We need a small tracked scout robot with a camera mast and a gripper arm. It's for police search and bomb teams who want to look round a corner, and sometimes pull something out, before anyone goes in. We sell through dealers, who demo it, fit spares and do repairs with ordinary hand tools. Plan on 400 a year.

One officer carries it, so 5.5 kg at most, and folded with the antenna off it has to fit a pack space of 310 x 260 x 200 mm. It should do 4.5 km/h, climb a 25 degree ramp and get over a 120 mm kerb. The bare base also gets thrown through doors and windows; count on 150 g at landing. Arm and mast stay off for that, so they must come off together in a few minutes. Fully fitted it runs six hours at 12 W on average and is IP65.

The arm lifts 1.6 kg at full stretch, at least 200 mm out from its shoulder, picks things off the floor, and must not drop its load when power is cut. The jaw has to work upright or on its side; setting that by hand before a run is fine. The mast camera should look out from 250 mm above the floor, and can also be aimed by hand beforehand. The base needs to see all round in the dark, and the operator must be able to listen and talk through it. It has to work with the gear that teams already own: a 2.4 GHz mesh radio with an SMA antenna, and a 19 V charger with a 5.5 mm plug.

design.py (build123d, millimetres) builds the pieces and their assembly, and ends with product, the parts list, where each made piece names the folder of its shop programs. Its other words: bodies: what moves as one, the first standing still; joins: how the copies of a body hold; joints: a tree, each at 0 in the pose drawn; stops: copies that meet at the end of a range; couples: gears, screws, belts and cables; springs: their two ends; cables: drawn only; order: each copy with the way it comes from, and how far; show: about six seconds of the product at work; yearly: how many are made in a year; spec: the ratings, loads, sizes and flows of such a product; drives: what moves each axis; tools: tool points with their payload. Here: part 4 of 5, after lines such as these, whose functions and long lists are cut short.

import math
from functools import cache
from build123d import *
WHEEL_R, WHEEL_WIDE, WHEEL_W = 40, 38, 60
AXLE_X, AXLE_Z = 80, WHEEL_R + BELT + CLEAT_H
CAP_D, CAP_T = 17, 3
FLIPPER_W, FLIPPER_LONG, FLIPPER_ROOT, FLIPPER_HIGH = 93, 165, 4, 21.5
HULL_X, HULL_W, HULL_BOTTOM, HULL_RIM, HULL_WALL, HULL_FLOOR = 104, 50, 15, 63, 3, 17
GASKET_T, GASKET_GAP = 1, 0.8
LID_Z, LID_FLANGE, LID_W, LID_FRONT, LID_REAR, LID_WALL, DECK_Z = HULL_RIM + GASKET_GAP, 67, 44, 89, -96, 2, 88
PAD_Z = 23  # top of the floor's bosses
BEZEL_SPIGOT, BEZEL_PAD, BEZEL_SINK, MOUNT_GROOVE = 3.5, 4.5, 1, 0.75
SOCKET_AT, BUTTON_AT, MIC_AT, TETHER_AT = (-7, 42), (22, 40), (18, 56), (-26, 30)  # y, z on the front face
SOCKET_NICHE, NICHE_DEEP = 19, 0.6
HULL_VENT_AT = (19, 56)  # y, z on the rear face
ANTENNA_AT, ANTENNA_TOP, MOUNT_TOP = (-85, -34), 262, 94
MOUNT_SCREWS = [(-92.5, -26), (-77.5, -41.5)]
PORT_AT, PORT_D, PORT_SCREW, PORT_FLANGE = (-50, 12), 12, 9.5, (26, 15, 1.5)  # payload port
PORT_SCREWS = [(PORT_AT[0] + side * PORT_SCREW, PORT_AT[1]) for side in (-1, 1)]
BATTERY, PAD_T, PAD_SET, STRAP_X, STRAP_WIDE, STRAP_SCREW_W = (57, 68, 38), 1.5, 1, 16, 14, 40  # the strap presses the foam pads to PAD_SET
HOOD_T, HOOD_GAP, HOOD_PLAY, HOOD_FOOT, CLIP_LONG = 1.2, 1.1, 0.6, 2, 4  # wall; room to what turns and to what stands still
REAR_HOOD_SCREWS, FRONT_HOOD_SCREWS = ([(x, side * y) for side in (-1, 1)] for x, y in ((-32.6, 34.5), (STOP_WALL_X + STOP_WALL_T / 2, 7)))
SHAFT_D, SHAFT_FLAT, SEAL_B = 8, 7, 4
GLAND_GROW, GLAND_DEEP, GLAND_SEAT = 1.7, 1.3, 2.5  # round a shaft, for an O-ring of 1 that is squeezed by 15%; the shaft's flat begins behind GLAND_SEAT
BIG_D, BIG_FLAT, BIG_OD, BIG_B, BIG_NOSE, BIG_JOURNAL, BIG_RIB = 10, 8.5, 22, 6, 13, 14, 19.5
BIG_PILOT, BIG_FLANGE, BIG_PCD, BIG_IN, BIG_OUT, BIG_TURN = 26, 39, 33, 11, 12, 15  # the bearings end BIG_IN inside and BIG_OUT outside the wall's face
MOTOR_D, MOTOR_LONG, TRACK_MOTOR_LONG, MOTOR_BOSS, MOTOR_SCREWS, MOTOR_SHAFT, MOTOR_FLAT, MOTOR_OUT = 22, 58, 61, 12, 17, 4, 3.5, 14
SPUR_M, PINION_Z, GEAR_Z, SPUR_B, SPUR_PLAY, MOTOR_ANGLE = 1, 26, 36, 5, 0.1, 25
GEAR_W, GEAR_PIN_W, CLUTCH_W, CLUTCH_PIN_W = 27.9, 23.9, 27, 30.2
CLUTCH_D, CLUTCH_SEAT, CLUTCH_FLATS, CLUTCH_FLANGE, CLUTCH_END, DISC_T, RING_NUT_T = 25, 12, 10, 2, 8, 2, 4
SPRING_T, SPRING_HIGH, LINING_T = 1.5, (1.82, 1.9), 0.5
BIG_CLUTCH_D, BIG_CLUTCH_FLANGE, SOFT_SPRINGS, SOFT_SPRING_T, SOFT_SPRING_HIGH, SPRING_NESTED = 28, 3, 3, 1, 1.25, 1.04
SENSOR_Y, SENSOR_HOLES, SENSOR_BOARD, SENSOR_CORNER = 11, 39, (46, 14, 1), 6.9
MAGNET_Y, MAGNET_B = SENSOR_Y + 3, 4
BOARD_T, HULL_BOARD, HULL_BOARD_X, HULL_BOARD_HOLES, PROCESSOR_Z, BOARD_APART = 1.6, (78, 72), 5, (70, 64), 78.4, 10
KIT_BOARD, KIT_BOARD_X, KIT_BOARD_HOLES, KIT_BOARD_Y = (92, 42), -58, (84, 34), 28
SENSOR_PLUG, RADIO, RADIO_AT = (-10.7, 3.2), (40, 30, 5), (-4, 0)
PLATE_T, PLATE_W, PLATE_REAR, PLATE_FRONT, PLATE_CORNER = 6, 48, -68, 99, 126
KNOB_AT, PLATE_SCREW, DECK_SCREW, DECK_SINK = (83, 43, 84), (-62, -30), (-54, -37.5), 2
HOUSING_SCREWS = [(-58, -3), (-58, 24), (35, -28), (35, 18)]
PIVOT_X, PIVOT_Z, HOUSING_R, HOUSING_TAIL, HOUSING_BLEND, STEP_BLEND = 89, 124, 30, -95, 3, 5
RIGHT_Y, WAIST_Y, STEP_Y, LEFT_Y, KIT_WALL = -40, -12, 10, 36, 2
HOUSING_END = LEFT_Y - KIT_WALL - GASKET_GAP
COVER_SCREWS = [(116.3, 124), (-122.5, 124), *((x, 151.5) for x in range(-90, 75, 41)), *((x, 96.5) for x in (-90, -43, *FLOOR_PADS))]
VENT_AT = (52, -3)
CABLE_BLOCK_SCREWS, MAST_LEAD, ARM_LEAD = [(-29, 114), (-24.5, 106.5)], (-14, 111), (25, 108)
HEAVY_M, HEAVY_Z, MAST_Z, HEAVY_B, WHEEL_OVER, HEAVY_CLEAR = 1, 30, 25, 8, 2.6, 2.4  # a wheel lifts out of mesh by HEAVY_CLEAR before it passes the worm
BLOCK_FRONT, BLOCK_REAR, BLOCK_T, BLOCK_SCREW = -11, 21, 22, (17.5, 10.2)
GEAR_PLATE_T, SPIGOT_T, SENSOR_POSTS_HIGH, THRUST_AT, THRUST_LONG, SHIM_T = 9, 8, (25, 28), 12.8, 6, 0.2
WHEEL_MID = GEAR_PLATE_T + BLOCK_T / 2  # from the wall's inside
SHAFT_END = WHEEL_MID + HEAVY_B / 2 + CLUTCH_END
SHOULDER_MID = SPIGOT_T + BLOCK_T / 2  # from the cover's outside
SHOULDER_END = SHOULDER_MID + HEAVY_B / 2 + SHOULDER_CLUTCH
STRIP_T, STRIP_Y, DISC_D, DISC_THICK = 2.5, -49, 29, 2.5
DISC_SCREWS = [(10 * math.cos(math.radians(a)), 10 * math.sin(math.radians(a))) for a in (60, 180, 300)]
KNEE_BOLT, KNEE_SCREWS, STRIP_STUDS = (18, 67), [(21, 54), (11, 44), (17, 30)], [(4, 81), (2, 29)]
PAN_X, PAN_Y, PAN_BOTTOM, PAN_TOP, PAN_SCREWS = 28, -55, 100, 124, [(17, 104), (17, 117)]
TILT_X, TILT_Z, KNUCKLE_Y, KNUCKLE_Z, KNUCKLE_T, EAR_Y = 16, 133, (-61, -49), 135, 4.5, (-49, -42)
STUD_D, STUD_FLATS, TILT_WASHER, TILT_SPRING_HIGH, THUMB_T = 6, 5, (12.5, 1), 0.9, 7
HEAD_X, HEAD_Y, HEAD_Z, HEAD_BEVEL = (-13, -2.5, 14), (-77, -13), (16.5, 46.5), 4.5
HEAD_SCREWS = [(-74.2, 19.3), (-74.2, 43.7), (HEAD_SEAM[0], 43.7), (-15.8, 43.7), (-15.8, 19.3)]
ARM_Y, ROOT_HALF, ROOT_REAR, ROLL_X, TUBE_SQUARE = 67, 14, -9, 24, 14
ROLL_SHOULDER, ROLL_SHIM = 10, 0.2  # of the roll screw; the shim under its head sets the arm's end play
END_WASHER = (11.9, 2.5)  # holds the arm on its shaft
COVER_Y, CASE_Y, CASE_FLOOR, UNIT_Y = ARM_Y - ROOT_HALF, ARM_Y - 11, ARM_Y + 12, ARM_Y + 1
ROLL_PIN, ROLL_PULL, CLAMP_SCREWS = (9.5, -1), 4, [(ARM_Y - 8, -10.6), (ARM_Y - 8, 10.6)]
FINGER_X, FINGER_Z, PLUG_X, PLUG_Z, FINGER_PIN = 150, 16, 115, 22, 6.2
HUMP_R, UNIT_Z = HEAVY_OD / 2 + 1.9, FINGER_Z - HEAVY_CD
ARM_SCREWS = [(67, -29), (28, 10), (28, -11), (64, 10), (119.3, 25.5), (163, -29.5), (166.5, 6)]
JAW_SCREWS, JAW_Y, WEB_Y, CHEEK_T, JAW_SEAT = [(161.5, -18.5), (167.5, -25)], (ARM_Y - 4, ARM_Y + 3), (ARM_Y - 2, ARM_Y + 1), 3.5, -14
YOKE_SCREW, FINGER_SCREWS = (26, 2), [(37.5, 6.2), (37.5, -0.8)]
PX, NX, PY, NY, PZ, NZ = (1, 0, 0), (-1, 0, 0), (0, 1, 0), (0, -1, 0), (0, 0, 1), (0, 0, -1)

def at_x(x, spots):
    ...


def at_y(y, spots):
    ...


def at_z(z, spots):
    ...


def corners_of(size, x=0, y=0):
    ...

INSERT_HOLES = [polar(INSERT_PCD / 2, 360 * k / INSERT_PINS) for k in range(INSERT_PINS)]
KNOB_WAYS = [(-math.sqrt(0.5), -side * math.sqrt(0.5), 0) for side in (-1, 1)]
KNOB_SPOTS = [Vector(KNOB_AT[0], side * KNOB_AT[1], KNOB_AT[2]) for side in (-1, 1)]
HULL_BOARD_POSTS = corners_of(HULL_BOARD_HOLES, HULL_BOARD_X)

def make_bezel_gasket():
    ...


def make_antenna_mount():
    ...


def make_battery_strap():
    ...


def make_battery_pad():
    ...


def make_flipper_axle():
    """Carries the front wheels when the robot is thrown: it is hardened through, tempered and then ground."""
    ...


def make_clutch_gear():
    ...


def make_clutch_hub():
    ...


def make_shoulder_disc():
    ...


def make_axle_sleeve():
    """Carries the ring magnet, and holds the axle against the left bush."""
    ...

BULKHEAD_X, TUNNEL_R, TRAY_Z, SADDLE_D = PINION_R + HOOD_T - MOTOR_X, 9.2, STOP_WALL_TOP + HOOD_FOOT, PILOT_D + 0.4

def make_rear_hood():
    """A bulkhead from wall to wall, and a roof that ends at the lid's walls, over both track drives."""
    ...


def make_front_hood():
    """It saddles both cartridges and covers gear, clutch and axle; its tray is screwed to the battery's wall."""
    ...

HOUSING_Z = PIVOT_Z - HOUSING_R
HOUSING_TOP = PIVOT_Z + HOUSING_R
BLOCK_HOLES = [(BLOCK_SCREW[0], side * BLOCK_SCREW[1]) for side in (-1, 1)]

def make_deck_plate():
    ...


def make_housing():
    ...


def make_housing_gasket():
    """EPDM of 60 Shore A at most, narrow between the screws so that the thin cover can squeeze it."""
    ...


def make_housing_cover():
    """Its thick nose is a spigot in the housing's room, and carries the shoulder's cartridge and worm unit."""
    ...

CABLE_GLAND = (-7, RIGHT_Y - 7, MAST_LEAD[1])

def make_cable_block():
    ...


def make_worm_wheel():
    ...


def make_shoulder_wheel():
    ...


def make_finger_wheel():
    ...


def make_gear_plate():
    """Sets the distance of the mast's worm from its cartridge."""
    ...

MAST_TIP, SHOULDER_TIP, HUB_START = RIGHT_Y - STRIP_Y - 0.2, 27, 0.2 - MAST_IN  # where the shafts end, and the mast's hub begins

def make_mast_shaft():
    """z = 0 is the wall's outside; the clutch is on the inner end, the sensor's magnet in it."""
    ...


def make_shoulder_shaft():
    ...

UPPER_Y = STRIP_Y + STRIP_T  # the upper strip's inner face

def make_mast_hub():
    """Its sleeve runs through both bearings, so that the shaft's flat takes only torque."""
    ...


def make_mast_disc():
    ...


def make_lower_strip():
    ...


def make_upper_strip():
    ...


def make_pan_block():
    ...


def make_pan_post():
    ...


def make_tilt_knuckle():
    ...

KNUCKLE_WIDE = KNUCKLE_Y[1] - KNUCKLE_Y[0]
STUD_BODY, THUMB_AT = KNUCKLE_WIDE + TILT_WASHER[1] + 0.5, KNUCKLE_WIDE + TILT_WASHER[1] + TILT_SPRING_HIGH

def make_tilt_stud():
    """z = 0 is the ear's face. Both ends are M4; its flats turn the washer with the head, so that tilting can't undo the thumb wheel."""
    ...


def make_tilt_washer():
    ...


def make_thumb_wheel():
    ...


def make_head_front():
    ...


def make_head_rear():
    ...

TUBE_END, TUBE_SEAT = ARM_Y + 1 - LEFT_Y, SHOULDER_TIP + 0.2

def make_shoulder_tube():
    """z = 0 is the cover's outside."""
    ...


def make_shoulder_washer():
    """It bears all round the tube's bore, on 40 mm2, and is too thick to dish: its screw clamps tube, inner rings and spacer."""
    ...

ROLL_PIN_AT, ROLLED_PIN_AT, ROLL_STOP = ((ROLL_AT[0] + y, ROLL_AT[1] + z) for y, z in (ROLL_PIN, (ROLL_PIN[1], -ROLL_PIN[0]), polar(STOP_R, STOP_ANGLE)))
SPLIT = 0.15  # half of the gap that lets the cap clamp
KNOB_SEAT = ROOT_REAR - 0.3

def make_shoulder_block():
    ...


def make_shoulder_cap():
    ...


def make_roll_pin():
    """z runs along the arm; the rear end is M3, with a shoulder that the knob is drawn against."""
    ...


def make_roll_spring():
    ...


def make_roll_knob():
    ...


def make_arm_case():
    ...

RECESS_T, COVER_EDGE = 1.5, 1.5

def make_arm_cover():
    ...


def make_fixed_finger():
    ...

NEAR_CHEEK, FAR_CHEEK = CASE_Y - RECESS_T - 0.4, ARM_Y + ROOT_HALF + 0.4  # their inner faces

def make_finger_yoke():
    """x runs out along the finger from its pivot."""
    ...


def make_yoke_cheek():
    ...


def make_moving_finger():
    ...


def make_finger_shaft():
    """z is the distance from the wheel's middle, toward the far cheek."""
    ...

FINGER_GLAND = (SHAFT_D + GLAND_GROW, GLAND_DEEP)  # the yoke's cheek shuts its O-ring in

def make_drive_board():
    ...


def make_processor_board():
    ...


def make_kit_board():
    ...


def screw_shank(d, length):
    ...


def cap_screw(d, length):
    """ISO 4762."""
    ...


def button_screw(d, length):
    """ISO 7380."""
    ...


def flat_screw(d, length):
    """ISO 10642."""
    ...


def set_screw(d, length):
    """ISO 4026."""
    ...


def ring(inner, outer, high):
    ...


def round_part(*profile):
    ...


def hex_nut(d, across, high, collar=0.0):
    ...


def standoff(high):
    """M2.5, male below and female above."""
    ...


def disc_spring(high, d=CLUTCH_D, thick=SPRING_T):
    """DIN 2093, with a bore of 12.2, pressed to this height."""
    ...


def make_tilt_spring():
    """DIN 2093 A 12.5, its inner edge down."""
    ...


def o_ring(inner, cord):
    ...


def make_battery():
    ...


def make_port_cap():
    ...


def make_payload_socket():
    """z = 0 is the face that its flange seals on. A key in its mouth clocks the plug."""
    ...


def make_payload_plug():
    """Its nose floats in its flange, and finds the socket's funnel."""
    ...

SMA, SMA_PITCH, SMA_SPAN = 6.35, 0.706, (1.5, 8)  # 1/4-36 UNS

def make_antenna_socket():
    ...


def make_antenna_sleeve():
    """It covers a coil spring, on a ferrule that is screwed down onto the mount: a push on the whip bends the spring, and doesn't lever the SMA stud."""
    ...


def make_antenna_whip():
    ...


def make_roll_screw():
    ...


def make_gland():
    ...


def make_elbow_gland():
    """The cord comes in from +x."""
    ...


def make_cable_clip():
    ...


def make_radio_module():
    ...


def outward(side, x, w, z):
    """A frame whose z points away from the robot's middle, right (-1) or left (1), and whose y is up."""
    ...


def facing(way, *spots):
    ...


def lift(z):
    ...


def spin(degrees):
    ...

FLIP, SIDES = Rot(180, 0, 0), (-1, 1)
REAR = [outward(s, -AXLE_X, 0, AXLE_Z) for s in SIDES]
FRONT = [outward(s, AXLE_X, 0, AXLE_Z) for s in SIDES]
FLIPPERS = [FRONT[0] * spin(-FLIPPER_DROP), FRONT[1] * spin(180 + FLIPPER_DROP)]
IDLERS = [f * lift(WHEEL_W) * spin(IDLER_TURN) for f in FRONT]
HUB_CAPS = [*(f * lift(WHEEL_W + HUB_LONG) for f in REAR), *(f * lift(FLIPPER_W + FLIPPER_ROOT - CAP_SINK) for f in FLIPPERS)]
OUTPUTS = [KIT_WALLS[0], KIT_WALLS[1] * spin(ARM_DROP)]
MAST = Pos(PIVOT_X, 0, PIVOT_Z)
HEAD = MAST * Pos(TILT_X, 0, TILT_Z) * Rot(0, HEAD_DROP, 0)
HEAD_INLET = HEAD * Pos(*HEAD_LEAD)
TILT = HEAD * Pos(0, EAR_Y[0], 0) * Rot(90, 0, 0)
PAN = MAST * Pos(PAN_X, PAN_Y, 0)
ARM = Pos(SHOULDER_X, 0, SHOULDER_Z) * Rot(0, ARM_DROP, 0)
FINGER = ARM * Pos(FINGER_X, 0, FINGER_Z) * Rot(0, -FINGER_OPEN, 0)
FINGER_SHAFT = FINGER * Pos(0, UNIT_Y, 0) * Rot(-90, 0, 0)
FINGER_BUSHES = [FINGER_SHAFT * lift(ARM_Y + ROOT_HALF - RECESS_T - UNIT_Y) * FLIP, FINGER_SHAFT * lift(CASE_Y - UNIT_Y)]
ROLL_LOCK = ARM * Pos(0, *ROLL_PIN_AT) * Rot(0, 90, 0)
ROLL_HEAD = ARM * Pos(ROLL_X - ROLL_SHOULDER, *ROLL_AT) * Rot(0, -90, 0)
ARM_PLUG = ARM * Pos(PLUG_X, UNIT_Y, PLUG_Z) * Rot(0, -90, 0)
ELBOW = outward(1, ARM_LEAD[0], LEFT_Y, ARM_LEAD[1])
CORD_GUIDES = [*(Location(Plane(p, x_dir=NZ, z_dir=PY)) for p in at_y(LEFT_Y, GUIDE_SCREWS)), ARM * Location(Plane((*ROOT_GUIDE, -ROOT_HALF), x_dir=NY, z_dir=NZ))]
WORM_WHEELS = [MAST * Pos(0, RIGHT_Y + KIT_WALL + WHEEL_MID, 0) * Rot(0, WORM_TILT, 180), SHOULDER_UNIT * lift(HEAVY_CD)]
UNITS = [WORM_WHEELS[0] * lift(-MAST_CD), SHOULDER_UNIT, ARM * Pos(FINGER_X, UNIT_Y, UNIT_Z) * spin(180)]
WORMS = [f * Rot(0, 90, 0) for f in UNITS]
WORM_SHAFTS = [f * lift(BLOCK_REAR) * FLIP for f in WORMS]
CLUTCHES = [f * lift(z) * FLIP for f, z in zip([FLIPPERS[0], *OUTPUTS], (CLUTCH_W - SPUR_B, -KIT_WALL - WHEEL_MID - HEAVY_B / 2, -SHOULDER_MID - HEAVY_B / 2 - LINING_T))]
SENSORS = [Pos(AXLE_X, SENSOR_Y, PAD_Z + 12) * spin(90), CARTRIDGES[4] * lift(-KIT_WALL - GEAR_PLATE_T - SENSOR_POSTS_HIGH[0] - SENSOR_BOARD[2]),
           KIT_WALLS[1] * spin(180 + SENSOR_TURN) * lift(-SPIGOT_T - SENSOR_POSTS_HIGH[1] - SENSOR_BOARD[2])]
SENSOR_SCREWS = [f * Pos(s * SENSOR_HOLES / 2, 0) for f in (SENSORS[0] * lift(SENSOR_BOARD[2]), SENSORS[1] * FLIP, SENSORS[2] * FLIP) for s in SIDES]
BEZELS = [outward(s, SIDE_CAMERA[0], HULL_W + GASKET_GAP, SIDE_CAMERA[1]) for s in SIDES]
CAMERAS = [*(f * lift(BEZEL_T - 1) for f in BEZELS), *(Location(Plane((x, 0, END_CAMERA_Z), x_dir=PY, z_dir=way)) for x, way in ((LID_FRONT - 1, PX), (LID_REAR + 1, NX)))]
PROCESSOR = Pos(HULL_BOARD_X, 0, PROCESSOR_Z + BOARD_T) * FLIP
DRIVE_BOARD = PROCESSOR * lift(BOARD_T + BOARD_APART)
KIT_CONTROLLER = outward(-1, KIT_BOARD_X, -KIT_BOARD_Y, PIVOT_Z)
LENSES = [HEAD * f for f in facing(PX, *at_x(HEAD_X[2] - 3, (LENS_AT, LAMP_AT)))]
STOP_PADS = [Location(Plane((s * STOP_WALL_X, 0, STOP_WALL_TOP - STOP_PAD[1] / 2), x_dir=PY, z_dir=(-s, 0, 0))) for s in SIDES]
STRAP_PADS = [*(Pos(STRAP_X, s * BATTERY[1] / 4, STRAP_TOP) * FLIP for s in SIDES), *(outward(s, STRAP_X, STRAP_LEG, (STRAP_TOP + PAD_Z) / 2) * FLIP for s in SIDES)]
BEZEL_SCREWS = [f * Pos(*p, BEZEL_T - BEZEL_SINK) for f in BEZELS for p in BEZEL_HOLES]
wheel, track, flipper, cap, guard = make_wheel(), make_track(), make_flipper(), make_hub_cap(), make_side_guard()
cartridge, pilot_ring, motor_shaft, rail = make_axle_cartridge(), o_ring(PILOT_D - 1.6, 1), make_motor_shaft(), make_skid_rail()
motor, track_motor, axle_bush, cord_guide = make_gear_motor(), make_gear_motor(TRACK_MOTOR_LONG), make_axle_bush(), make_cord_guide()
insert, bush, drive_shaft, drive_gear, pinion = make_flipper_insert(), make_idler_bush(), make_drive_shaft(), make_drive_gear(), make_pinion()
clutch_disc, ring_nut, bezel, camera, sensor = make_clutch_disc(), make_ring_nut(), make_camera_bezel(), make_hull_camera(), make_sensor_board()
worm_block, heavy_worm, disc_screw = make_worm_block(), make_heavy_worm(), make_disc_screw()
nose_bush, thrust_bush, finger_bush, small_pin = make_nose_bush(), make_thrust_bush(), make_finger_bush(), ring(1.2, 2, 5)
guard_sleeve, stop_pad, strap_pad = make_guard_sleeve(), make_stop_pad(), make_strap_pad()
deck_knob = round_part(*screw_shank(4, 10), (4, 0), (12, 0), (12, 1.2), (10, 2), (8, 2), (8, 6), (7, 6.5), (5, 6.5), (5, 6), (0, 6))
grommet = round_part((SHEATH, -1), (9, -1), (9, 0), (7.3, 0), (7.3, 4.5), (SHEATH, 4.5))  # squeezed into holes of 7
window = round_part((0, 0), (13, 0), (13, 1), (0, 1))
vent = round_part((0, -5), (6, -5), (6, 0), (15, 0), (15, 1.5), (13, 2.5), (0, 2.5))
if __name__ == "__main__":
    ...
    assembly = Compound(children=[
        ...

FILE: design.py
        *[f * Pos(0, 8, z) * Rot(90, 0, 0) * ring(1.8, 3, 16) for f, z in zip([*REAR, FLIPPERS[0], FINGER_SHAFT], (GEAR_PIN_W, GEAR_PIN_W, CLUTCH_PIN_W, FINGER_PIN))],  # Spring pin
        *[f * wheel for f in [r * lift(WHEEL_W) for r in REAR] + IDLERS],  # Wheel
        *[f * bush for f in IDLERS],  # Idler bush
        *[outward(s, 0, WHEEL_W + WHEEL_WIDE / 2, AXLE_Z) * track for s in SIDES],  # Track
        *[f * cap for f in HUB_CAPS],  # Hub cap
        *[f * lift(CAP_T) * flat_screw(4, 12) for f in HUB_CAPS],  # Hub screw
        FLIPPERS[0] * make_flipper_axle(),  # Flipper axle-1
        FLIPPERS[0] * make_clutch_hub(),  # Clutch hub-1
        FRONT[0] * lift(CLUTCH_W - SPUR_B) * spin(180 / GEAR_Z) * make_clutch_gear(),  # Clutch gear-1
        *[f * clutch_disc for f in CLUTCHES[:2]],  # Clutch disc
        CLUTCHES[2] * make_shoulder_disc(),  # Shoulder disc-1
        CLUTCHES[0] * lift(DISC_T) * disc_spring(SPRING_HIGH[0]),  # Flipper clutch spring-1
        CLUTCHES[1] * lift(DISC_T) * disc_spring(SPRING_HIGH[1]),  # Mast clutch spring-1
        *[CLUTCHES[2] * lift(DISC_T + k * SPRING_NESTED) * disc_spring(SOFT_SPRING_HIGH, BIG_CLUTCH_D, SOFT_SPRING_T) for k in range(SOFT_SPRINGS)],  # Shoulder clutch spring
        *[CLUTCHES[2] * lift(z) * ring(CLUTCH_SEAT + 0.2, BIG_CLUTCH_D, LINING_T) for z in (-HEAVY_B - 2 * LINING_T, -LINING_T)],  # Clutch lining
        *[f * lift(DISC_T + high) * ring_nut for f, high in zip(CLUTCHES, (*SPRING_HIGH, SOFT_SPRING_HIGH + (SOFT_SPRINGS - 1) * SPRING_NESTED))],  # Clutch nut
        FLIPPERS[1] * make_axle_sleeve(),  # Axle sleeve-1
        FLIPPERS[1] * Pos(0, -8, 24) * Rot(90, 0, 0) * set_screw(2.5, 4),  # Sleeve screw-1
        FLIPPERS[1] * lift(MAGNET_Y - MAGNET_B / 2) * ring(10, 16, MAGNET_B),  # Ring magnet-1
        *[f * lift(FLIPPER_W) * insert for f in FLIPPERS],  # Flipper insert
        *[f * Pos(*p, FLIPPER_W - 3) * small_pin for f in FLIPPERS for p in INSERT_HOLES],  # Insert pin
        *[f * lift(FLIPPER_W) * flipper for f in FLIPPERS],  # Flipper
        *[f * sensor for f in SENSORS],  # Sensor board
        *[f * lift(-SENSOR_BOARD[2] - 12) * standoff(12) for f in SENSOR_SCREWS[:2]],  # Short standoff
        *[f * lift(-SENSOR_BOARD[2] - SENSOR_POSTS_HIGH[0]) * standoff(SENSOR_POSTS_HIGH[0]) for f in SENSOR_SCREWS[2:4]],  # Long standoff
        *[f * lift(-SENSOR_BOARD[2] - SENSOR_POSTS_HIGH[1]) * standoff(SENSOR_POSTS_HIGH[1]) for f in SENSOR_SCREWS[4:]],  # Shoulder standoff
        *[f * button_screw(2.5, 5) for f in SENSOR_SCREWS],  # Sensor screw
        Location() * make_rear_hood(),  # Rear hood-1
        Location() * make_front_hood(),  # Front hood-1
        *[f * button_screw(2.5, 6) for f in facing(PZ, *at_z(PAD_Z + HOOD_FOOT, REAR_HOOD_SCREWS), *at_z(TRAY_Z, FRONT_HOOD_SCREWS))],  # Hood screw
        lift(HULL_FLOOR) * make_battery_pad(),  # Battery pad-1
        *[f * stop_pad for f in STOP_PADS],  # Stop pad
        lift(HULL_FLOOR + PAD_SET) * make_battery(),  # Battery-1
        *[f * strap_pad for f in STRAP_PADS],  # Strap pad
        Pos(STRAP_X, 0) * make_battery_strap(),  # Battery strap-1
        *[Pos(STRAP_X, s * STRAP_SCREW_W, PAD_Z + 1) * button_screw(3, 6) for s in SIDES],  # Strap screw
        *[f * lift(-(GASKET_GAP + GASKET_T) / 2) * make_bezel_gasket() for f in BEZELS],  # Bezel gasket
        *[f * bezel for f in BEZELS],  # Camera bezel
        *[f * button_screw(2.5, 6) for f in BEZEL_SCREWS],  # Bezel screw
        *[f * camera for f in CAMERAS],  # Hull camera
        *[f * window for f in CAMERAS + LENSES[1:]],  # Window
        Pos(HULL_X - NICHE_DEEP, *SOCKET_AT) * Rot(0, 90, 0) * round_part((0, -12), (10, -12), (10, -6), (12, -6), (12, 0), (14, 0), (14, 1), (5.5, 1), (5.5, -8), (0, -8)),  # Charge socket-1
        Pos(HULL_X, *SOCKET_AT) * make_port_cap(),  # Socket cap-1
        Pos(HULL_X - HULL_WALL, *SOCKET_AT) * Rot(0, -90, 0) * hex_nut(12, 14, 3),  # Socket nut-1
        Pos(HULL_X + 2, *TETHER_AT) * Rot(0, 90, 0) * cap_screw(2.5, 5),  # Tether screw-1
        Pos(HULL_X, *BUTTON_AT) * Rot(0, 90, 0) * round_part((0, -10), (16, -10), (16, 0), (19, 0), (18, 0.8), (14, 0.8), (12, -1.5), (10, -1.5), (9, -0.3), (0, 0)),  # Power button-1
        Pos(HULL_X, *MIC_AT) * Rot(0, 90, 0) * round_part((0, -3), (3.9, -3), (3.9, 0), (5.5, 0), (5.5, 0.5), (2, 0.5), (2, -0.5), (0, -0.5)),  # Microphone-1
        Pos(HULL_WALL - HULL_X, 0, AXLE_Z) * Rot(0, 90, 0) * round_part((0, 1), (17, 1), (17, 0), (20, 0), (20, 2.5), (12, 3), (12, 4.5), (0, 4.5)),  # Speaker-1
        PROCESSOR * make_processor_board(),  # Processor board-1
        PROCESSOR * Pos(*RADIO_AT, BOARD_T) * make_radio_module(),  # Radio module-1
        *[f * standoff(BOARD_APART) for f in facing(NZ, *at_z(PROCESSOR_Z, HULL_BOARD_POSTS))],  # Board standoff
        DRIVE_BOARD * make_drive_board(),  # Drive board-1
        KIT_CONTROLLER * make_kit_board(),  # Kit board-1
        *[f * Pos(*p, BOARD_T) * button_screw(2.5, 6) for f, holes in ((DRIVE_BOARD, HULL_BOARD_HOLES), (KIT_CONTROLLER, KIT_BOARD_HOLES)) for p in corners_of(holes)],  # Board screw
        Pos(*ANTENNA_AT, DECK_Z + MOUNT_GROOVE / 2) * o_ring(9, 1),  # Mount ring-1
        Location() * make_antenna_mount(),  # Antenna mount-1
        *[f * button_screw(2.5, 10) for f in facing(PZ, *at_z(MOUNT_TOP, MOUNT_SCREWS))],  # Mount screw
        Pos(*ANTENNA_AT, MOUNT_TOP) * make_antenna_socket(),  # Antenna socket-1
        Pos(*ANTENNA_AT, MOUNT_TOP) * make_antenna_sleeve(),  # Antenna sleeve-1
        Pos(*ANTENNA_AT, MOUNT_TOP) * make_antenna_whip(),  # Antenna whip-1
        Pos(*PORT_AT, DECK_Z) * make_payload_socket(),  # Payload socket-1
        Pos(*PORT_AT, HOUSING_Z) * make_payload_plug(),  # Payload plug-1
        *[f * button_screw(2.5, 4) for f in facing(PZ, *at_z(DECK_Z + PORT_FLANGE[2], PORT_SCREWS)) + facing(NZ, *at_z(HOUSING_Z - PORT_FLANGE[2], PORT_SCREWS))],  # Port screw
        Location() * make_deck_plate(),  # Deck plate-1
        *[Location(Plane(p, z_dir=-Vector(way))) * deck_knob for p, way in zip(KNOB_SPOTS, KNOB_WAYS)],  # Deck knob
        *[f * flat_screw(3, 10) for f in facing(NZ, *at_z(DECK_Z, HOUSING_SCREWS)) + facing(PZ, (*PLATE_SCREW, DECK_Z + PLATE_T))],  # Plate screw
        Pos(*DECK_SCREW, DECK_Z + PLATE_T - DECK_SINK) * button_screw(3, 8),  # Deck screw-1
        Location() * make_housing(),  # Housing-1
        outward(-1, 0, -HOUSING_END - 0.9, 0) * make_housing_gasket(),  # Housing gasket-1
        Location() * make_housing_cover(),  # Housing cover-1
        *[f * button_screw(2.5, 8) for f in facing(PY, *at_y(LEFT_Y, COVER_SCREWS))],  # Cover screw
        *[f * vent for f in facing(PZ, (*VENT_AT, HOUSING_TOP - 1.5)) + facing(NX, (-HULL_X, *HULL_VENT_AT))],  # Vent plug
        Location() * make_cable_block(),  # Cable block-1
        *[f * button_screw(2.5, 8) for f in facing(PY, *at_y(RIGHT_Y + KIT_WALL, CABLE_BLOCK_SCREWS))],  # Block screw
        Pos(*CABLE_GLAND) * Rot(0, 90, 0) * make_gland(),  # Cable gland-1
        ELBOW * make_elbow_gland(),  # Elbow gland-1
        *[f * cord_guide for f in CORD_GUIDES],  # Cord guide
        *[f * lift(1) * button_screw(3, 5) for f in CORD_GUIDES],  # Guide screw
        *[f * grommet for f in (*facing(NY, *at_y(RIGHT_Y + KIT_WALL, [MAST_LEAD])), HEAD_INLET)],  # Grommet
        WORM_WHEELS[0] * Pos(0, (BLOCK_T + GEAR_PLATE_T) / 2, 0) * Rot(90, 0, 0) * make_gear_plate(),  # Gear plate-1
        *[f * worm_block for f in UNITS],  # Worm block
        *[f * heavy_worm for f in WORMS],  # Heavy worm
        *[f * lift(BLOCK_FRONT) * nose_bush for f in WORMS],  # Nose bush
        *[f * lift(THRUST_AT) * thrust_bush for f in WORMS],  # Thrust bush
        *[f * lift(THRUST_AT + THRUST_LONG) * ring(6, MOTOR_BOSS - 0.1, SHIM_T) for f in WORMS],  # Worm shim
        *[f * spin(90) * motor for f in WORM_SHAFTS],  # Joint motor
        *[f * motor_shaft for f in WORM_SHAFTS],  # Joint motor shaft
        *[f * Pos(0, s * MOTOR_SCREWS / 2, BLOCK_FRONT) * FLIP * cap_screw(2.5, 35) for f in WORMS for s in SIDES],  # Long motor screw
        *[f * Pos(x, -s * mid, z) * Rot(s * 90, 0, 0) * flat_screw(3, 16) for f, s, mid in zip(UNITS, SIDES, (WHEEL_MID, SHOULDER_MID)) for x, z in BLOCK_HOLES],  # Unit screw
        WORM_WHEELS[0] * Rot(90, 0, -90) * make_worm_wheel(),  # Worm wheel-1
        WORM_WHEELS[1] * Rot(90, 0, 90) * make_shoulder_wheel(),  # Shoulder wheel-1
        OUTPUTS[0] * make_mast_shaft(),  # Mast shaft-1
        OUTPUTS[1] * make_shoulder_shaft(),  # Shoulder shaft-1
        *[f * lift(-end) * round_part((0, 0), (5.4, 0), (6, 0.3), (6, 2.2), (5.4, 2.5), (0, 2.5)) for f, end in zip(OUTPUTS, (KIT_WALL + SHAFT_END, SHOULDER_END))],  # Shaft magnet
        OUTPUTS[0] * lift(HUB_START + GLAND_DEEP / 2) * o_ring(SHAFT_D, 1),  # Hub ring-1
        OUTPUTS[1] * lift(BIG_OUT + GLAND_DEEP / 2) * o_ring(BIG_D, 1),  # Tube ring-1
        OUTPUTS[0] * lift(MAST_TIP + 0.2) * ring(4.3, 9, 0.8),  # End washer-1
        OUTPUTS[0] * lift(MAST_TIP + 1) * button_screw(4, 8),  # End screw-1
        OUTPUTS[1] * lift(TUBE_SEAT) * make_shoulder_washer(),  # Shoulder washer-1
        OUTPUTS[1] * lift(TUBE_SEAT + END_WASHER[1]) * button_screw(4, 10),  # Tube screw-1
        OUTPUTS[0] * make_mast_hub(),  # Mast hub-1
        MAST * make_lower_strip(),  # Lower strip-1
        MAST * make_upper_strip(),  # Upper strip-1
        outward(-1, PIVOT_X, STRIP_T - STRIP_Y, PIVOT_Z) * make_mast_disc(),  # Mast disc-1
        *[MAST * f * disc_screw for f in facing(NY, *at_y(STRIP_Y - STRIP_T - DISC_THICK, DISC_SCREWS))],  # Disc screw
        *[MAST * f * round_part(*screw_shank(4, 12), (4, 0), (11, 0), (11, 5.3, 1.5), (0, 5.3)) for f in facing(PY, *at_y(UPPER_Y, [KNEE_BOLT]))],  # Knee bolt
        *[MAST * f * ring(4.3, 12, 1) for f in facing(NY, *at_y(STRIP_Y - STRIP_T, [KNEE_BOLT]))],  # Knee washer
        *[MAST * f * hex_nut(4, 7, 3.2, 1.8) for f in facing(NY, *at_y(STRIP_Y - STRIP_T - 1, [KNEE_BOLT]))],  # Knee nut
        *[MAST * f * flat_screw(3, 5) for f in facing(NY, *at_y(STRIP_Y - STRIP_T, KNEE_SCREWS))],  # Knee screw
        *[MAST * f * button_screw(3, 6) for f in facing(NY, *at_y(STRIP_Y, STRIP_STUDS[:1]))],  # Short strip screw
        *[MAST * f * button_screw(3, 5) for f in facing(NY, *at_y(STRIP_Y - STRIP_T, STRIP_STUDS[1:]))],  # Strip screw
        *[MAST * f * hex_nut(3, 5.5, 2.4) for f in facing(PY, *at_y(UPPER_Y, STRIP_STUDS[:1]))],  # Strip nut
        MAST * make_pan_block(),  # Pan block-1
        MAST * make_cable_clip(),  # Cable clip-1
        *[MAST * f * button_screw(3, 8) for f in facing(PY, *at_y(UPPER_Y + 1, PAN_SCREWS[:1]))],  # Clip screw
        *[MAST * f * button_screw(3, 6) for f in facing(PY, *at_y(UPPER_Y, PAN_SCREWS[1:]))],  # Pan screw
        PAN * make_pan_post(),  # Pan post-1
        PAN * lift(PAN_TOP + 0.05) * ring(6.4, 11, 0.5),  # Pan spring-1
        PAN * lift(PAN_BOTTOM + 4.45) * ring(3.2, 7, 0.5),  # Post washer-1
        PAN * lift(PAN_BOTTOM + 4.45) * FLIP * button_screw(3, 6),  # Post screw-1
        MAST * make_tilt_knuckle(),  # Tilt knuckle-1
        PAN * lift(KNUCKLE_Z + KNUCKLE_T) * flat_screw(3, 8),  # Knuckle screw-1
        TILT * make_tilt_stud(),  # Tilt stud-1
        TILT * lift(KNUCKLE_WIDE) * make_tilt_washer(),  # Tilt washer-1
        TILT * lift(KNUCKLE_WIDE + TILT_WASHER[1]) * make_tilt_spring(),  # Tilt spring-1
        TILT * lift(THUMB_AT) * make_thumb_wheel(),  # Thumb wheel-1
        HEAD * make_head_front(),  # Head front-1
        HEAD * make_head_rear(),  # Head rear-1
        *[HEAD * f * cap_screw(2, 16) for f in facing(PX, *at_x(HEAD_X[2] - HEAD_BEVEL, HEAD_SCREWS))],  # Head screw
        LENSES[0] * round_part((0, -10), (22, -10), (22, -8.5), (15, -8.5), (15, -1.5), (12.9, -1.5), (12.9, 0), (9, 0), (6, -1.2), (0, -0.5)),  # Mast camera-1
        LENSES[0] * round_part((0, 0), (16, 0), (16, 1), (0, 1)),  # Lens window-1
        LENSES[1] * round_part((0, -9), (20.9, -9), (20.9, -1.5), (10.9, -1.5), (10.9, 0), (0, 0)),  # Mast lamp-1
        OUTPUTS[1] * make_shoulder_tube(),  # Shoulder tube-1
        ARM * make_shoulder_block(),  # Shoulder block-1
        ARM * make_shoulder_cap(),  # Shoulder cap-1
        *[ARM * f * button_screw(3, 16) for f in facing(NX, *at_x(ROOT_REAR, CLAMP_SCREWS))],  # Clamp screw
        ROLL_HEAD * make_roll_screw(),  # Roll screw-1
        ROLL_HEAD * lift(-ROLL_SHIM) * ring(6.1, 10, ROLL_SHIM),  # Roll shim-1
        ARM * Pos(ROLL_X - 3.05, *ROLL_STOP) * Rot(0, 90, 0) * small_pin,  # Stop pin-1
        ROLL_LOCK * make_roll_pin(),  # Roll pin-1
        ROLL_LOCK * lift(-SPLIT) * make_roll_spring(),  # Roll spring-1
        ROLL_LOCK * lift(KNOB_SEAT) * FLIP * make_roll_knob(),  # Roll knob-1
        ARM * make_arm_case(),  # Arm case-1
        ARM * make_arm_cover(),  # Arm cover-1
        *[ARM * f * cap_screw(2, 8) for f in facing(NY, *at_y(COVER_Y, ARM_SCREWS[1:-1]))],  # Arm screw
        *[ARM * f * cap_screw(2, 6) for f in facing(NY, *at_y(COVER_Y, ARM_SCREWS[:1]))],  # Short arm screw
        *[ARM * f * flat_screw(2, 6) for f in facing(NY, *at_y(CASE_Y - RECESS_T, ARM_SCREWS[-1:]))],  # Flush screw
        *[ARM * f * flat_screw(3, 8) for f in facing(PY, *((FINGER_X - x, ARM_Y + ROOT_HALF, UNIT_Z + z) for x, z in BLOCK_HOLES))],  # Case screw
        ARM * make_fixed_finger(),  # Fixed finger-1
        *[ARM * f * cap_screw(3, 12) for f in facing(PY, *at_y(JAW_Y[1], JAW_SCREWS))],  # Jaw screw
        ARM_PLUG * round_part((0, -9), (8, -9), (8, 0), (11, 0), (11, 2), (8, 2), (8, 7), (0, 7)),  # Arm socket-1
        ARM_PLUG * round_part((8, 2), (12, 2), (13, 2.6), (13, 7), (12, 7.4), (12, 8.4), (13, 8.8), (13, 14), (12, 14.6), (0, 14.6), (0, 7.2), (8, 7.2)),  # Arm plug-1
        ARM_PLUG * round_part((0, 14.6), (12, 14.6), (12, 27), (10.6, 31), (9.4, 31.5), (10, 33), (8.6, 33.5), (9.2, 35), (7.8, 35.5), (8.2, 38), (0, 38)),  # Plug boot-1
        FINGER_SHAFT * make_finger_shaft(),  # Finger shaft-1
        FINGER_SHAFT * make_finger_wheel(),  # Finger wheel-1
        *[f * finger_bush for f in FINGER_BUSHES],  # Finger bush
        *[f * lift(FINGER_GLAND[1] / 2 - RECESS_T) * o_ring(SHAFT_D, 1) for f in FINGER_BUSHES],  # Finger ring
        FINGER * make_finger_yoke(),  # Finger yoke-1
        FINGER_SHAFT * lift(FAR_CHEEK + CHEEK_T - UNIT_Y) * ring(3.2, 9, 0.8),  # Yoke washer-1
        FINGER_SHAFT * lift(FAR_CHEEK + CHEEK_T - UNIT_Y + 0.8) * button_screw(3, 6),  # Yoke screw-1
        FINGER * make_yoke_cheek(),  # Yoke cheek-1
        FINGER * make_moving_finger(),  # Moving finger-1
        *[FINGER * f * flat_screw(3, 10) for f in facing(NY, *at_y(NEAR_CHEEK - CHEEK_T, [YOKE_SCREW]), *at_y(WEB_Y[0], FINGER_SCREWS))],  # Finger screw
    ])


# ---------------------------------------------------------------- product

def made(folder, material, finish, *threads, **more):
    return {"folder": folder, "material": material, "finish": finish, **({"threads": list(threads)} if threads else {}), **more}


def bought(name, finish=None, material=None, grams=None, *threads, **more):
    given = {"bought": name, "finish": finish, "material": material, "grams": grams, "threads": list(threads), **more}
    return {word: value for word, value in given.items() if value}


def thread(male, d, pitch, z0, z1, x=0):
    return {"male": male, "d": d, "pitch": pitch, "from": [x, 0, z0], "to": [x, 0, z1]}


def copies(name, *numbers):
    return [f"{name}-{k}" for k in numbers]


def span(name, first, last):
    return copies(name, *range(first, last + 1))


def point(frame, *local):
    return [round(v, 3) for v in (frame * Pos(*local or (0, 0, 0))).position]

def axis(frame, *local):
    return [round(b - a, 5) for a, b in zip(frame.position, (frame * Pos(*local or PZ)).position)]


def put(names, way=None, travel=None, **more):
    step = {"put": [names] if isinstance(names, str) else names, **more}
    return {**step, "from": list(way), "travel": travel} if way else step


def group(name, *steps):
    return {"group": name, "steps": list(steps)}


ALU, HARD_ALU, STAINLESS, BRONZE, ACETAL = "aluminium 6061-T6", "aluminium 7075-T6", "stainless steel 303", "phosphor bronze", "acetal (POM)"
GEAR_STEEL, SHAFT_STEEL = "alloy steel 42CrMo4", "stainless steel 420"  # both from bar that is sold quenched and tempered, at about 30 HRC
CASE_STEEL = "case-hardening steel 16MnCr5"
BLACK, OLIVE, HARD_COAT = "#1b1b1e anodised aluminium", "#605e55 anodised aluminium", "#6a6a60 anodised aluminium"
GREY, BRIGHT, DARK = "#78818f plastic", "stainless steel", "blackened steel"
STRIP = HARD_ALU
MOTOR_HOLES = [thread(False, 2.5, 0.45, 0, -4.5, s * MOTOR_SCREWS / 2) for s in SIDES]
TRACK_MOTOR = "precision planetary gear motor 22 mm, long, 12 V, 480 rpm, 0.44 N m, 3 A, encoder"
FLIPPER_MOTOR = "precision planetary gear motor 22 mm, 12 V, 30 rpm, 1.7 N m, gearhead 2.3 N m, 1.1 A, encoder"
JOINT_MOTOR = "precision planetary gear motor 22 mm, 12 V, 120 rpm, 0.75 N m, 1.3 A, encoder"
DISC_SPRING, NEEDLE_BEARING = "disc spring DIN 2093 A, 25 x 12.2 x 1.5, free height 2.05", "drawn cup needle bearing HK1010, 10 x 14 x 10"
THROATED_WHEEL, WHEEL_BRONZE = "throated worm wheel, hobbed to order, module 1, for a single start right hand worm", "aluminium bronze CuAl10Ni5Fe4"
CLUTCHED, SMALL_PIN = ("Flipper", "Mast"), "slotted spring pin ISO 8752 2 x 5, heavy duty, stainless"
ANTENNA, CHARGE_SOCKET, ARM_CORD = "2.4 GHz whip antenna on a sleeved spring foot, SMA plug in a seating ferrule", "sealed charge socket 5.5 mm, M12, with tethered cap", "M8 circular plug, 8 pins, 2 A, with moulded boot"


def standoff_entry(high):
    return bought(f"hexagon standoff M2.5 x {high}, male and female", "brass", "brass", round(0.12 * high, 1), thread(True, 2.5, 0.45, 0, -5), thread(False, 2.5, 0.45, high, high - 6))


PIECES = {
    "Hull tub": made("hull_tub", ALU, OLIVE),
    "Hull gasket": made("hull_gasket", "rubber EPDM", "black rubber"),
    "Hull lid": made("hull_lid", ALU, BLACK),
    "Side guard": made("side_guard", ACETAL, GREY),
    "Skid rail": made("skid_rail", ACETAL, GREY),
    "Axle cartridge": made("axle_cartridge", ALU, "#78818f anodised aluminium"),
    "Axle bush": made("axle_bush", BRONZE, "bronze"),
    "Kit cartridge": made("cartridge", ALU, BLACK),
    "Bearing spacer": made("bearing_spacer", ALU, "aluminium"),
    "Shoulder cartridge": made("shoulder_cartridge", ALU, BLACK),
    "Shoulder spacer": made("shoulder_spacer", ALU, "aluminium"),
    "Low bracket": made("low_bracket", ALU, "aluminium"),
    "High bracket": made("high_bracket", ALU, "aluminium"),
    "Flipper bracket": made("flipper_bracket", ALU, "aluminium"),
    "Pinion": made("pinion", GEAR_STEEL, DARK),
    "Flipper pinion": made("flipper_pinion", GEAR_STEEL, DARK),
    "Pinion bush": made("pinion_bush", BRONZE, "bronze"),
    "Pinion cap": made("pinion_cap", BRONZE, "bronze"),
    "Drive shaft": made("drive_shaft", CASE_STEEL, "zinc steel"),
    "Drive gear": made("drive_gear", HARD_ALU, HARD_COAT),
    "Wheel": made("wheel", "PA6", "#1c1c1e plastic"),
    "Idler bush": made("idler_bush", ACETAL, "black plastic"),
    "Track": made("track", "rubber NR", "#3a3b42 rubber"),
    "Hub cap": made("hub_cap", STAINLESS, BRIGHT),
    "Flipper axle": made("flipper_axle", SHAFT_STEEL, BRIGHT),
    "Clutch hub": made("clutch_hub", SHAFT_STEEL, BRIGHT),
    "Clutch gear": made("clutch_gear", GEAR_STEEL, DARK),
    "Clutch disc": made("clutch_disc", GEAR_STEEL, DARK),
    "Axle sleeve": made("axle_sleeve", ALU, "aluminium"),
    "Flipper insert": made("flipper_insert", SHAFT_STEEL, BRIGHT),
    "Flipper": made("flipper", "PA6", GREY),
    "Battery pad": made("battery_pad", "foam", "black foam"),
    "Battery strap": made("battery_strap", "aluminium 5052-H32", "aluminium"),
    "Bezel gasket": made("bezel_gasket", "rubber EPDM", "black rubber"),
    "Camera bezel": made("camera_bezel", ALU, BLACK),
    "Antenna mount": made("antenna_mount", ALU, OLIVE),
    "Sensor board": made("sensor_board", "FR4", "green"),
    "Processor board": made("processor_board", "FR4", "green"),
    "Drive board": made("drive_board", "FR4", "green"),
    "Kit board": made("kit_board", "FR4", "green"),
    "Deck plate": made("deck_plate", ALU, BLACK),
    "Housing": made("housing", ALU, BLACK),
    "Housing gasket": made("housing_gasket", "rubber EPDM", "black rubber"),
    "Housing cover": made("housing_cover", ALU, BLACK),
    "Cable block": made("cable_block", ALU, BLACK),
    "Gear plate": made("gear_plate", ALU, "aluminium"),
    "Worm block": made("worm_block", ALU, "aluminium"),
    "Shoulder disc": made("shoulder_disc", GEAR_STEEL, DARK),
    "Heavy worm": made("heavy_worm", CASE_STEEL, "steel"),
    "Nose bush": made("nose_bush", BRONZE, "bronze"),
    "Thrust bush": made("thrust_bush", BRONZE, "bronze"),
    "Shoulder washer": made("shoulder_washer", STAINLESS, BRIGHT),
    "Mast shaft": made("mast_shaft", HARD_ALU, HARD_COAT),
    "Shoulder shaft": made("shoulder_shaft", HARD_ALU, HARD_COAT),
    "Mast hub": made("mast_hub", HARD_ALU, BLACK),
    "Lower strip": made("lower_strip", STRIP, BLACK),
    "Upper strip": made("upper_strip", STRIP, BLACK),
    "Mast disc": made("mast_disc", ALU, BLACK),
    "Pan block": made("pan_block", ALU, BLACK),
    "Pan post": made("pan_post", HARD_ALU, BLACK),
    "Tilt knuckle": made("tilt_knuckle", ALU, BLACK),
    "Tilt stud": made("tilt_stud", STAINLESS, BRIGHT),
    "Tilt washer": made("tilt_washer", "stainless steel 304", BRIGHT),
    "Thumb wheel": made("thumb_wheel", STAINLESS, BRIGHT),
    "Head front": made("head_front", ALU, BLACK),
    "Head rear": made("head_rear", ALU, BLACK),
    "Shoulder tube": made("shoulder_tube", HARD_ALU, BLACK),
    "Shoulder block": made("shoulder_block", ALU, BLACK),
    "Shoulder cap": made("shoulder_cap", ALU, BLACK),
    "Roll pin": made("roll_pin", STAINLESS, BRIGHT, thread(True, 3, 0.5, -18, KNOB_SEAT - 1.8)),
    "Roll spring": made("roll_spring", "stainless steel 304", BRIGHT),
    "Roll knob": made("roll_knob", ALU, BLACK, thread(False, 3, 0.5, 0, 9.8)),
    "Arm case": made("arm_case", ALU, BLACK),
    "Arm cover": made("arm_cover", ALU, BLACK),
    "Fixed finger": made("fixed_finger", HARD_ALU, BLACK),
    "Finger shaft": made("finger_shaft", HARD_ALU, HARD_COAT),
    "Finger bush": made("finger_bush", BRONZE, "bronze"),
    "Finger yoke": made("finger_yoke", HARD_ALU, BLACK),
    "Yoke cheek": made("yoke_cheek", HARD_ALU, BLACK),
    "Moving finger": made("moving_finger", HARD_ALU, BLACK),
    "Guard sleeve": made("guard_sleeve", STAINLESS, BRIGHT),
    "Stop pad": made("stop_pad", "rubber EPDM", "black rubber"),
    "Strap pad": made("strap_pad", "foam", "black foam"),
    "Rear hood": made("rear_hood", "PA12", "#d8d8d4 plastic"),
    "Front hood": made("front_hood", "PA12", "#d8d8d4 plastic"),
    "Worm wheel": bought(f"{THROATED_WHEEL}, {MAST_Z} teeth, bore 12", "bronze", WHEEL_BRONZE, 24),
    "Shoulder wheel": bought(f"{THROATED_WHEEL}, {HEAVY_Z} teeth, bore 12", "bronze", WHEEL_BRONZE, 37),
    "Finger wheel": bought(f"{THROATED_WHEEL}, {HEAVY_Z} teeth, bore 8, hub drilled for a 3 mm pin", "bronze", WHEEL_BRONZE, 47),
    "Track motor": bought(TRACK_MOTOR, "steel", "steel", 123, *MOTOR_HOLES),
    "Track motor shaft": bought(TRACK_MOTOR, "steel", "steel", 2),
    "Flipper motor": bought(FLIPPER_MOTOR, "steel", "steel", 120, *MOTOR_HOLES),
    "Flipper motor shaft": bought(FLIPPER_MOTOR, "steel", "steel", 2),
    "Joint motor": bought(JOINT_MOTOR, "steel", "steel", 105, *MOTOR_HOLES),
    "Joint motor shaft": bought(JOINT_MOTOR, "steel", "steel", 2),
    "Inner ring": bought("BEARING 6801"),
    "Outer ring": bought("BEARING 6801"),
    "Shoulder inner ring": bought("BEARING 6900"),
    "Shoulder outer ring": bought("BEARING 6900"),
    "Needle cup": bought(NEEDLE_BEARING, "bright steel", "case-hardened sheet steel", 2.25),
    "Needle rollers": bought(NEEDLE_BEARING, "bright steel", "bearing steel 100Cr6 needles in a steel cage", 1.84),
    "Thrust washer": bought("plain bearing thrust washer 10 x 18 x 1", "black plastic", "PA6-GF30", 0.25),
    "Cartridge ring": bought("O-ring 18 x 1, NBR", "black rubber", "rubber NBR", 0.1),  # stretched 2% into its groove
    "Shoulder ring": bought("O-ring 24 x 1, NBR", "black rubber", "rubber NBR", 0.1),
    "Mast ring": bought("O-ring 23 x 1, NBR", "black rubber", "rubber NBR", 0.1),
    "Finger ring": bought("ORING 8x1"),
    "Hub ring": bought("ORING 8x1"),
    "Tube ring": bought("ORING 10x1"),
    "Shaft seal": bought("rotary shaft seal 15 x 21 x 3, NBR", "black rubber", "rubber NBR", 1.2),
    "Shoulder seal": bought("rotary shaft seal 14 x 22 x 4, NBR", "black rubber", "rubber NBR", 1.6),
    "Drive seal": bought("needle bearing seal 10 x 14 x 3, NBR", "black rubber", "rubber NBR", 0.5),
    "Axle seal": bought("rotary shaft seal 8 x 14 x 4, NBR", "black rubber", "rubber NBR", 0.7),
    **{f"{joint} clutch spring": bought(f"{DISC_SPRING}, pressed to {high} at {newtons} N", DARK, "spring steel 51CrV4", 4.4)
       for joint, high, newtons in zip(CLUTCHED, SPRING_HIGH, (1700, 1130))},
    "Shoulder clutch spring": bought(f"disc spring to DIN 2093, 28 x 12.2 x 1, free height 1.95, pressed to {SOFT_SPRING_HIGH} at 1255 N", DARK, "spring steel 51CrV4", 3.9),
    "Clutch lining": bought("carbon friction washer for wet clutches, 28 x 12.2 x 0.5", "black plastic", "phenolic laminate", 0.35),
    "Tilt spring": bought("disc spring DIN 2093 A, 12.5 x 6.2 x 0.7, free height 1, pressed to 0.9 at 290 N", BRIGHT, "stainless spring steel 301", 0.5),
    "Clutch nut": bought("ring nut DIN 981 KM1, M12 x 1", "steel", "steel", 7, thread(False, 12, 1, 0, RING_NUT_T)),
    "Spring pin": bought("slotted spring pin ISO 8752 3 x 16, heavy duty", DARK, "spring steel", 0.6),
    "Insert pin": bought(SMALL_PIN, BRIGHT, "stainless spring steel 301", 0.08),
    "Stop pin": bought(SMALL_PIN, BRIGHT, "stainless spring steel 301", 0.08),
    "Worm shim": bought("shim ring DIN 988 6 x 12 x 0.2", "steel", "steel", 0.13),  # 0.1 to 0.3 thick, chosen for an end play of 0.1 to 0.15
    "Ring magnet": bought("ring magnet 16 x 10 x 4, magnetised across", "nickel", "neodymium", 3.7),
    "Shaft magnet": bought("disc magnet 6 x 2.5, N35, magnetised across", "nickel", "neodymium", 0.53),
    "Battery": bought("lithium-ion pack 3S2P 18650, 10.8 V 7 Ah, with protection board and two thermistors", "blue plastic", "lithium-ion cells", 295),
    "Hull camera": bought("board camera with two infrared lamps, 3.3 V 0.4 W", "black plastic", "FR4", 4),
    "Mast camera": bought("board camera with M12 lens, 3.3 V 0.4 W", "#2e2418 plastic", "FR4", 8),
    "Mast lamp": bought("LED lamp module, 12 V 1 W", "#8a4a4a plastic", "aluminium", 6),
    "Window": bought("hard-coated polycarbonate window 13 x 1", "clear", "PC", 0.2),
    "Lens window": bought("hard-coated polycarbonate window 16 x 1", "clear", "PC", 0.25),
    "Radio module": bought("video processor and 2.4 GHz mesh radio module, 3.3 V 2 W", "nickel", "FR4", 14),
    "Charge socket": bought(CHARGE_SOCKET, "black plastic", "PA6", 4, thread(True, 12, 1, 0, -6)),
    "Socket cap": bought(CHARGE_SOCKET, "#d8d8d0 rubber", "silicone", 0.6),
    "Socket nut": bought("panel nut M12 x 1, hexagon 14, 3 thick", "nickel", "brass", 1.4, thread(False, 12, 1, 0, 3)),
    "Power button": bought("sealed low-profile push button M16, momentary, 24 V 0.1 A", "#45443f plastic", "PA6", 6, thread(True, 16, 1, 0, -10)),
    "Microphone": bought("sealed electret microphone 4 mm, 3.3 V", "aluminium", "aluminium", 0.3),
    "Speaker": bought("waterproof speaker 20 mm, 8 ohm 0.5 W", "black plastic", "ABS", 3),
    "Antenna socket": bought("sealed SMA bulkhead socket M8 x 0.75, with coax pigtail", "nickel", "brass", 5, thread(True, 8, 0.75, 0, -5.5), thread(True, SMA, SMA_PITCH, *SMA_SPAN)),
    "Antenna sleeve": bought(ANTENNA, "#141416 rubber", "TPE", 28, thread(False, SMA, SMA_PITCH, SMA_SPAN[0], SMA_SPAN[1] + 0.2)),
    "Antenna whip": bought(ANTENNA, "#58585c plastic", "ABS", 6),
    "Payload socket": bought("sealed blind-mate flange socket, keyed, 8 pins, 5 A", "nickel", "brass", 7),
    "Payload plug": bought("sealed blind-mate flange plug, keyed, floating 0.5 each way, 8 pins, 5 A", "nickel", "brass", 9),
    "Arm socket": bought("M8 circular panel socket, 8 pins, 2 A", "nickel", "brass", 4, thread(True, 8, 0.75, 0, -9), thread(True, 8, 1, 2, 7)),
    "Arm plug": bought(ARM_CORD, "nickel", "brass", 7, thread(False, 8, 1, 2, 7.2)),
    "Plug boot": bought(ARM_CORD, "#34363a rubber", "TPU", 3),
    "Cable gland": bought("brass cable gland M8 x 0.75, cable 3.5 to 5", "nickel", "brass", 6, thread(True, 8, 0.75, 0, -5)),
    "Elbow gland": bought("brass elbow cable gland M8 x 0.75, cable 3.5 to 5", "nickel", "brass", 11, thread(True, 8, 0.75, 0, -5)),
    "Cable clip": bought("nylon P-clip for 5 mm cable", "black plastic", "PA6", 0.6),
    "Cord guide": bought("nylon P-clip for 6.5 mm cable", "black plastic", "PA6", 0.3),
    "Vent plug": bought("pressure vent with membrane, M6 x 0.75", "#3c3c3e plastic", "PA6", 0.7, thread(True, 6, 0.75, 0, -5)),
    "Deck knob": bought("thumb screw M4 x 10 with flange", BRIGHT, "stainless steel 303", 5, thread(True, 4, 0.7, 0, -10)),
    "Knee bolt": bought("thumb screw M4 x 12 with a low round head of 11", DARK, "steel", 5, thread(True, 4, 0.7, 0, -12)),
    "Disc screw": bought("slotted cheese head screw M3 x 8, high head", BRIGHT, "stainless steel 303", 1.1, thread(True, 3, 0.5, 0, -8)),
    "Roll screw": bought("ISO 7379 socket shoulder screw, shoulder 6 by 10, thread M5", DARK, "steel", 6, thread(True, 5, 0.8, -ROLL_SHOULDER, -19.5)),
    "Roll shim": bought("shoulder screw shim 6.1 x 10 x 0.2", BRIGHT, "stainless spring steel 301", 0.08),  # 0.05 to 0.35 thick, chosen for an end play of 0.03 to 0.08
    "Pan spring": bought("wave spring 11 x 6.4 x 0.25, free height 1.5, 60 N at 0.6", BRIGHT, "stainless spring steel 301", 0.15),
    "Mount ring": bought("ORING 9x1"),
    "Grommet": bought("flanged rubber cable sleeve for 5 mm cable in a 7 mm hole", "black rubber", "rubber EPDM", 0.1),
    "Knee washer": bought("large washer ISO 7093 M4", DARK, "steel", 0.8),
    "Yoke washer": bought("large washer ISO 7093 M3", BRIGHT, "stainless steel 304", 0.4),
    "Short standoff": standoff_entry(12),
    "Long standoff": standoff_entry(SENSOR_POSTS_HIGH[0]),
    "Shoulder standoff": standoff_entry(SENSOR_POSTS_HIGH[1]),
    "Board standoff": standoff_entry(BOARD_APART),
    **{name: bought(size, DARK) for name, size in {"Strip screw": "ISO7380 M3x5", "Short strip screw": "ISO7380 M3x6", "Clamp screw": "ISO7380 M3x16",
                                                      "Finger screw": "ISO10642 M3x10", "Knuckle screw": "ISO10642 M3x8", "Deck screw": "ISO7380 M3x8"}.items()},
    **{name: bought(size, BRIGHT) for name, size in {
        "Lid screw": "ISO7380 M2.5x8", "Cartridge screw": "ISO7380 M3x12", "Bracket screw": "ISO7380 M3x10", "Motor screw": "ISO7380 M2.5x6", "Pinion screw": "ISO4026 M2.5x4",
        "Hub screw": "ISO10642 M4x12", "Sleeve screw": "ISO4026 M2.5x4", "Sensor screw": "ISO7380 M2.5x5", "Strap screw": "ISO7380 M3x6", "Bezel screw": "ISO7380 M2.5x6",
        "Tether screw": "ISO4762 M2.5x5", "Board screw": "ISO7380 M2.5x6", "Mount screw": "ISO7380 M2.5x10", "Plate screw": "ISO10642 M3x10", "Cover screw": "ISO7380 M2.5x8",
        "Block screw": "ISO7380 M2.5x8", "Hood screw": "ISO7380 M2.5x6", "Long motor screw": "ISO4762 M2.5x35", "Unit screw": "ISO10642 M3x16", "End washer": "ISO7089 M4",
        "End screw": "ISO7380 M4x8", "Knee nut": "ISO10511 M4", "Knee screw": "ISO10642 M3x5", "Strip nut": "ISO4032 M3", "Clip screw": "ISO7380 M3x8", "Pan screw": "ISO7380 M3x6",
        "Post washer": "ISO7089 M3", "Post screw": "ISO7380 M3x6", "Head screw": "ISO4762 M2x16", "Arm screw": "ISO4762 M2x8", "Flush screw": "ISO10642 M2x6",
        "Case screw": "ISO10642 M3x8", "Jaw screw": "ISO4762 M3x12", "Yoke screw": "ISO7380 M3x6", "Rail screw": "ISO4762 M2x6", "Flange screw": "ISO7380 M3x10",
        "Port screw": "ISO7380 M2.5x4", "Guide screw": "ISO7380 M3x5", "Short arm screw": "ISO4762 M2x6", "Tube screw": "ISO7380 M4x10"}.items()},
}


def clutch(k):
    pack = [f"Clutch disc-{k}", f"{CLUTCHED[k - 1]} clutch spring-1"] if k < 3 else ["Shoulder disc-1", *span("Shoulder clutch spring", 1, SOFT_SPRINGS)]
    return [*pack, f"Clutch nut-{k}"]


STRIP_SCREWS, COVER_FIXING = ["Short strip screw-1", "Strip screw-1"], [*span("Arm screw", 1, 5), "Short arm screw-1", "Flush screw-1"]
WORM_NAMES = span("Heavy worm", 1, 3)
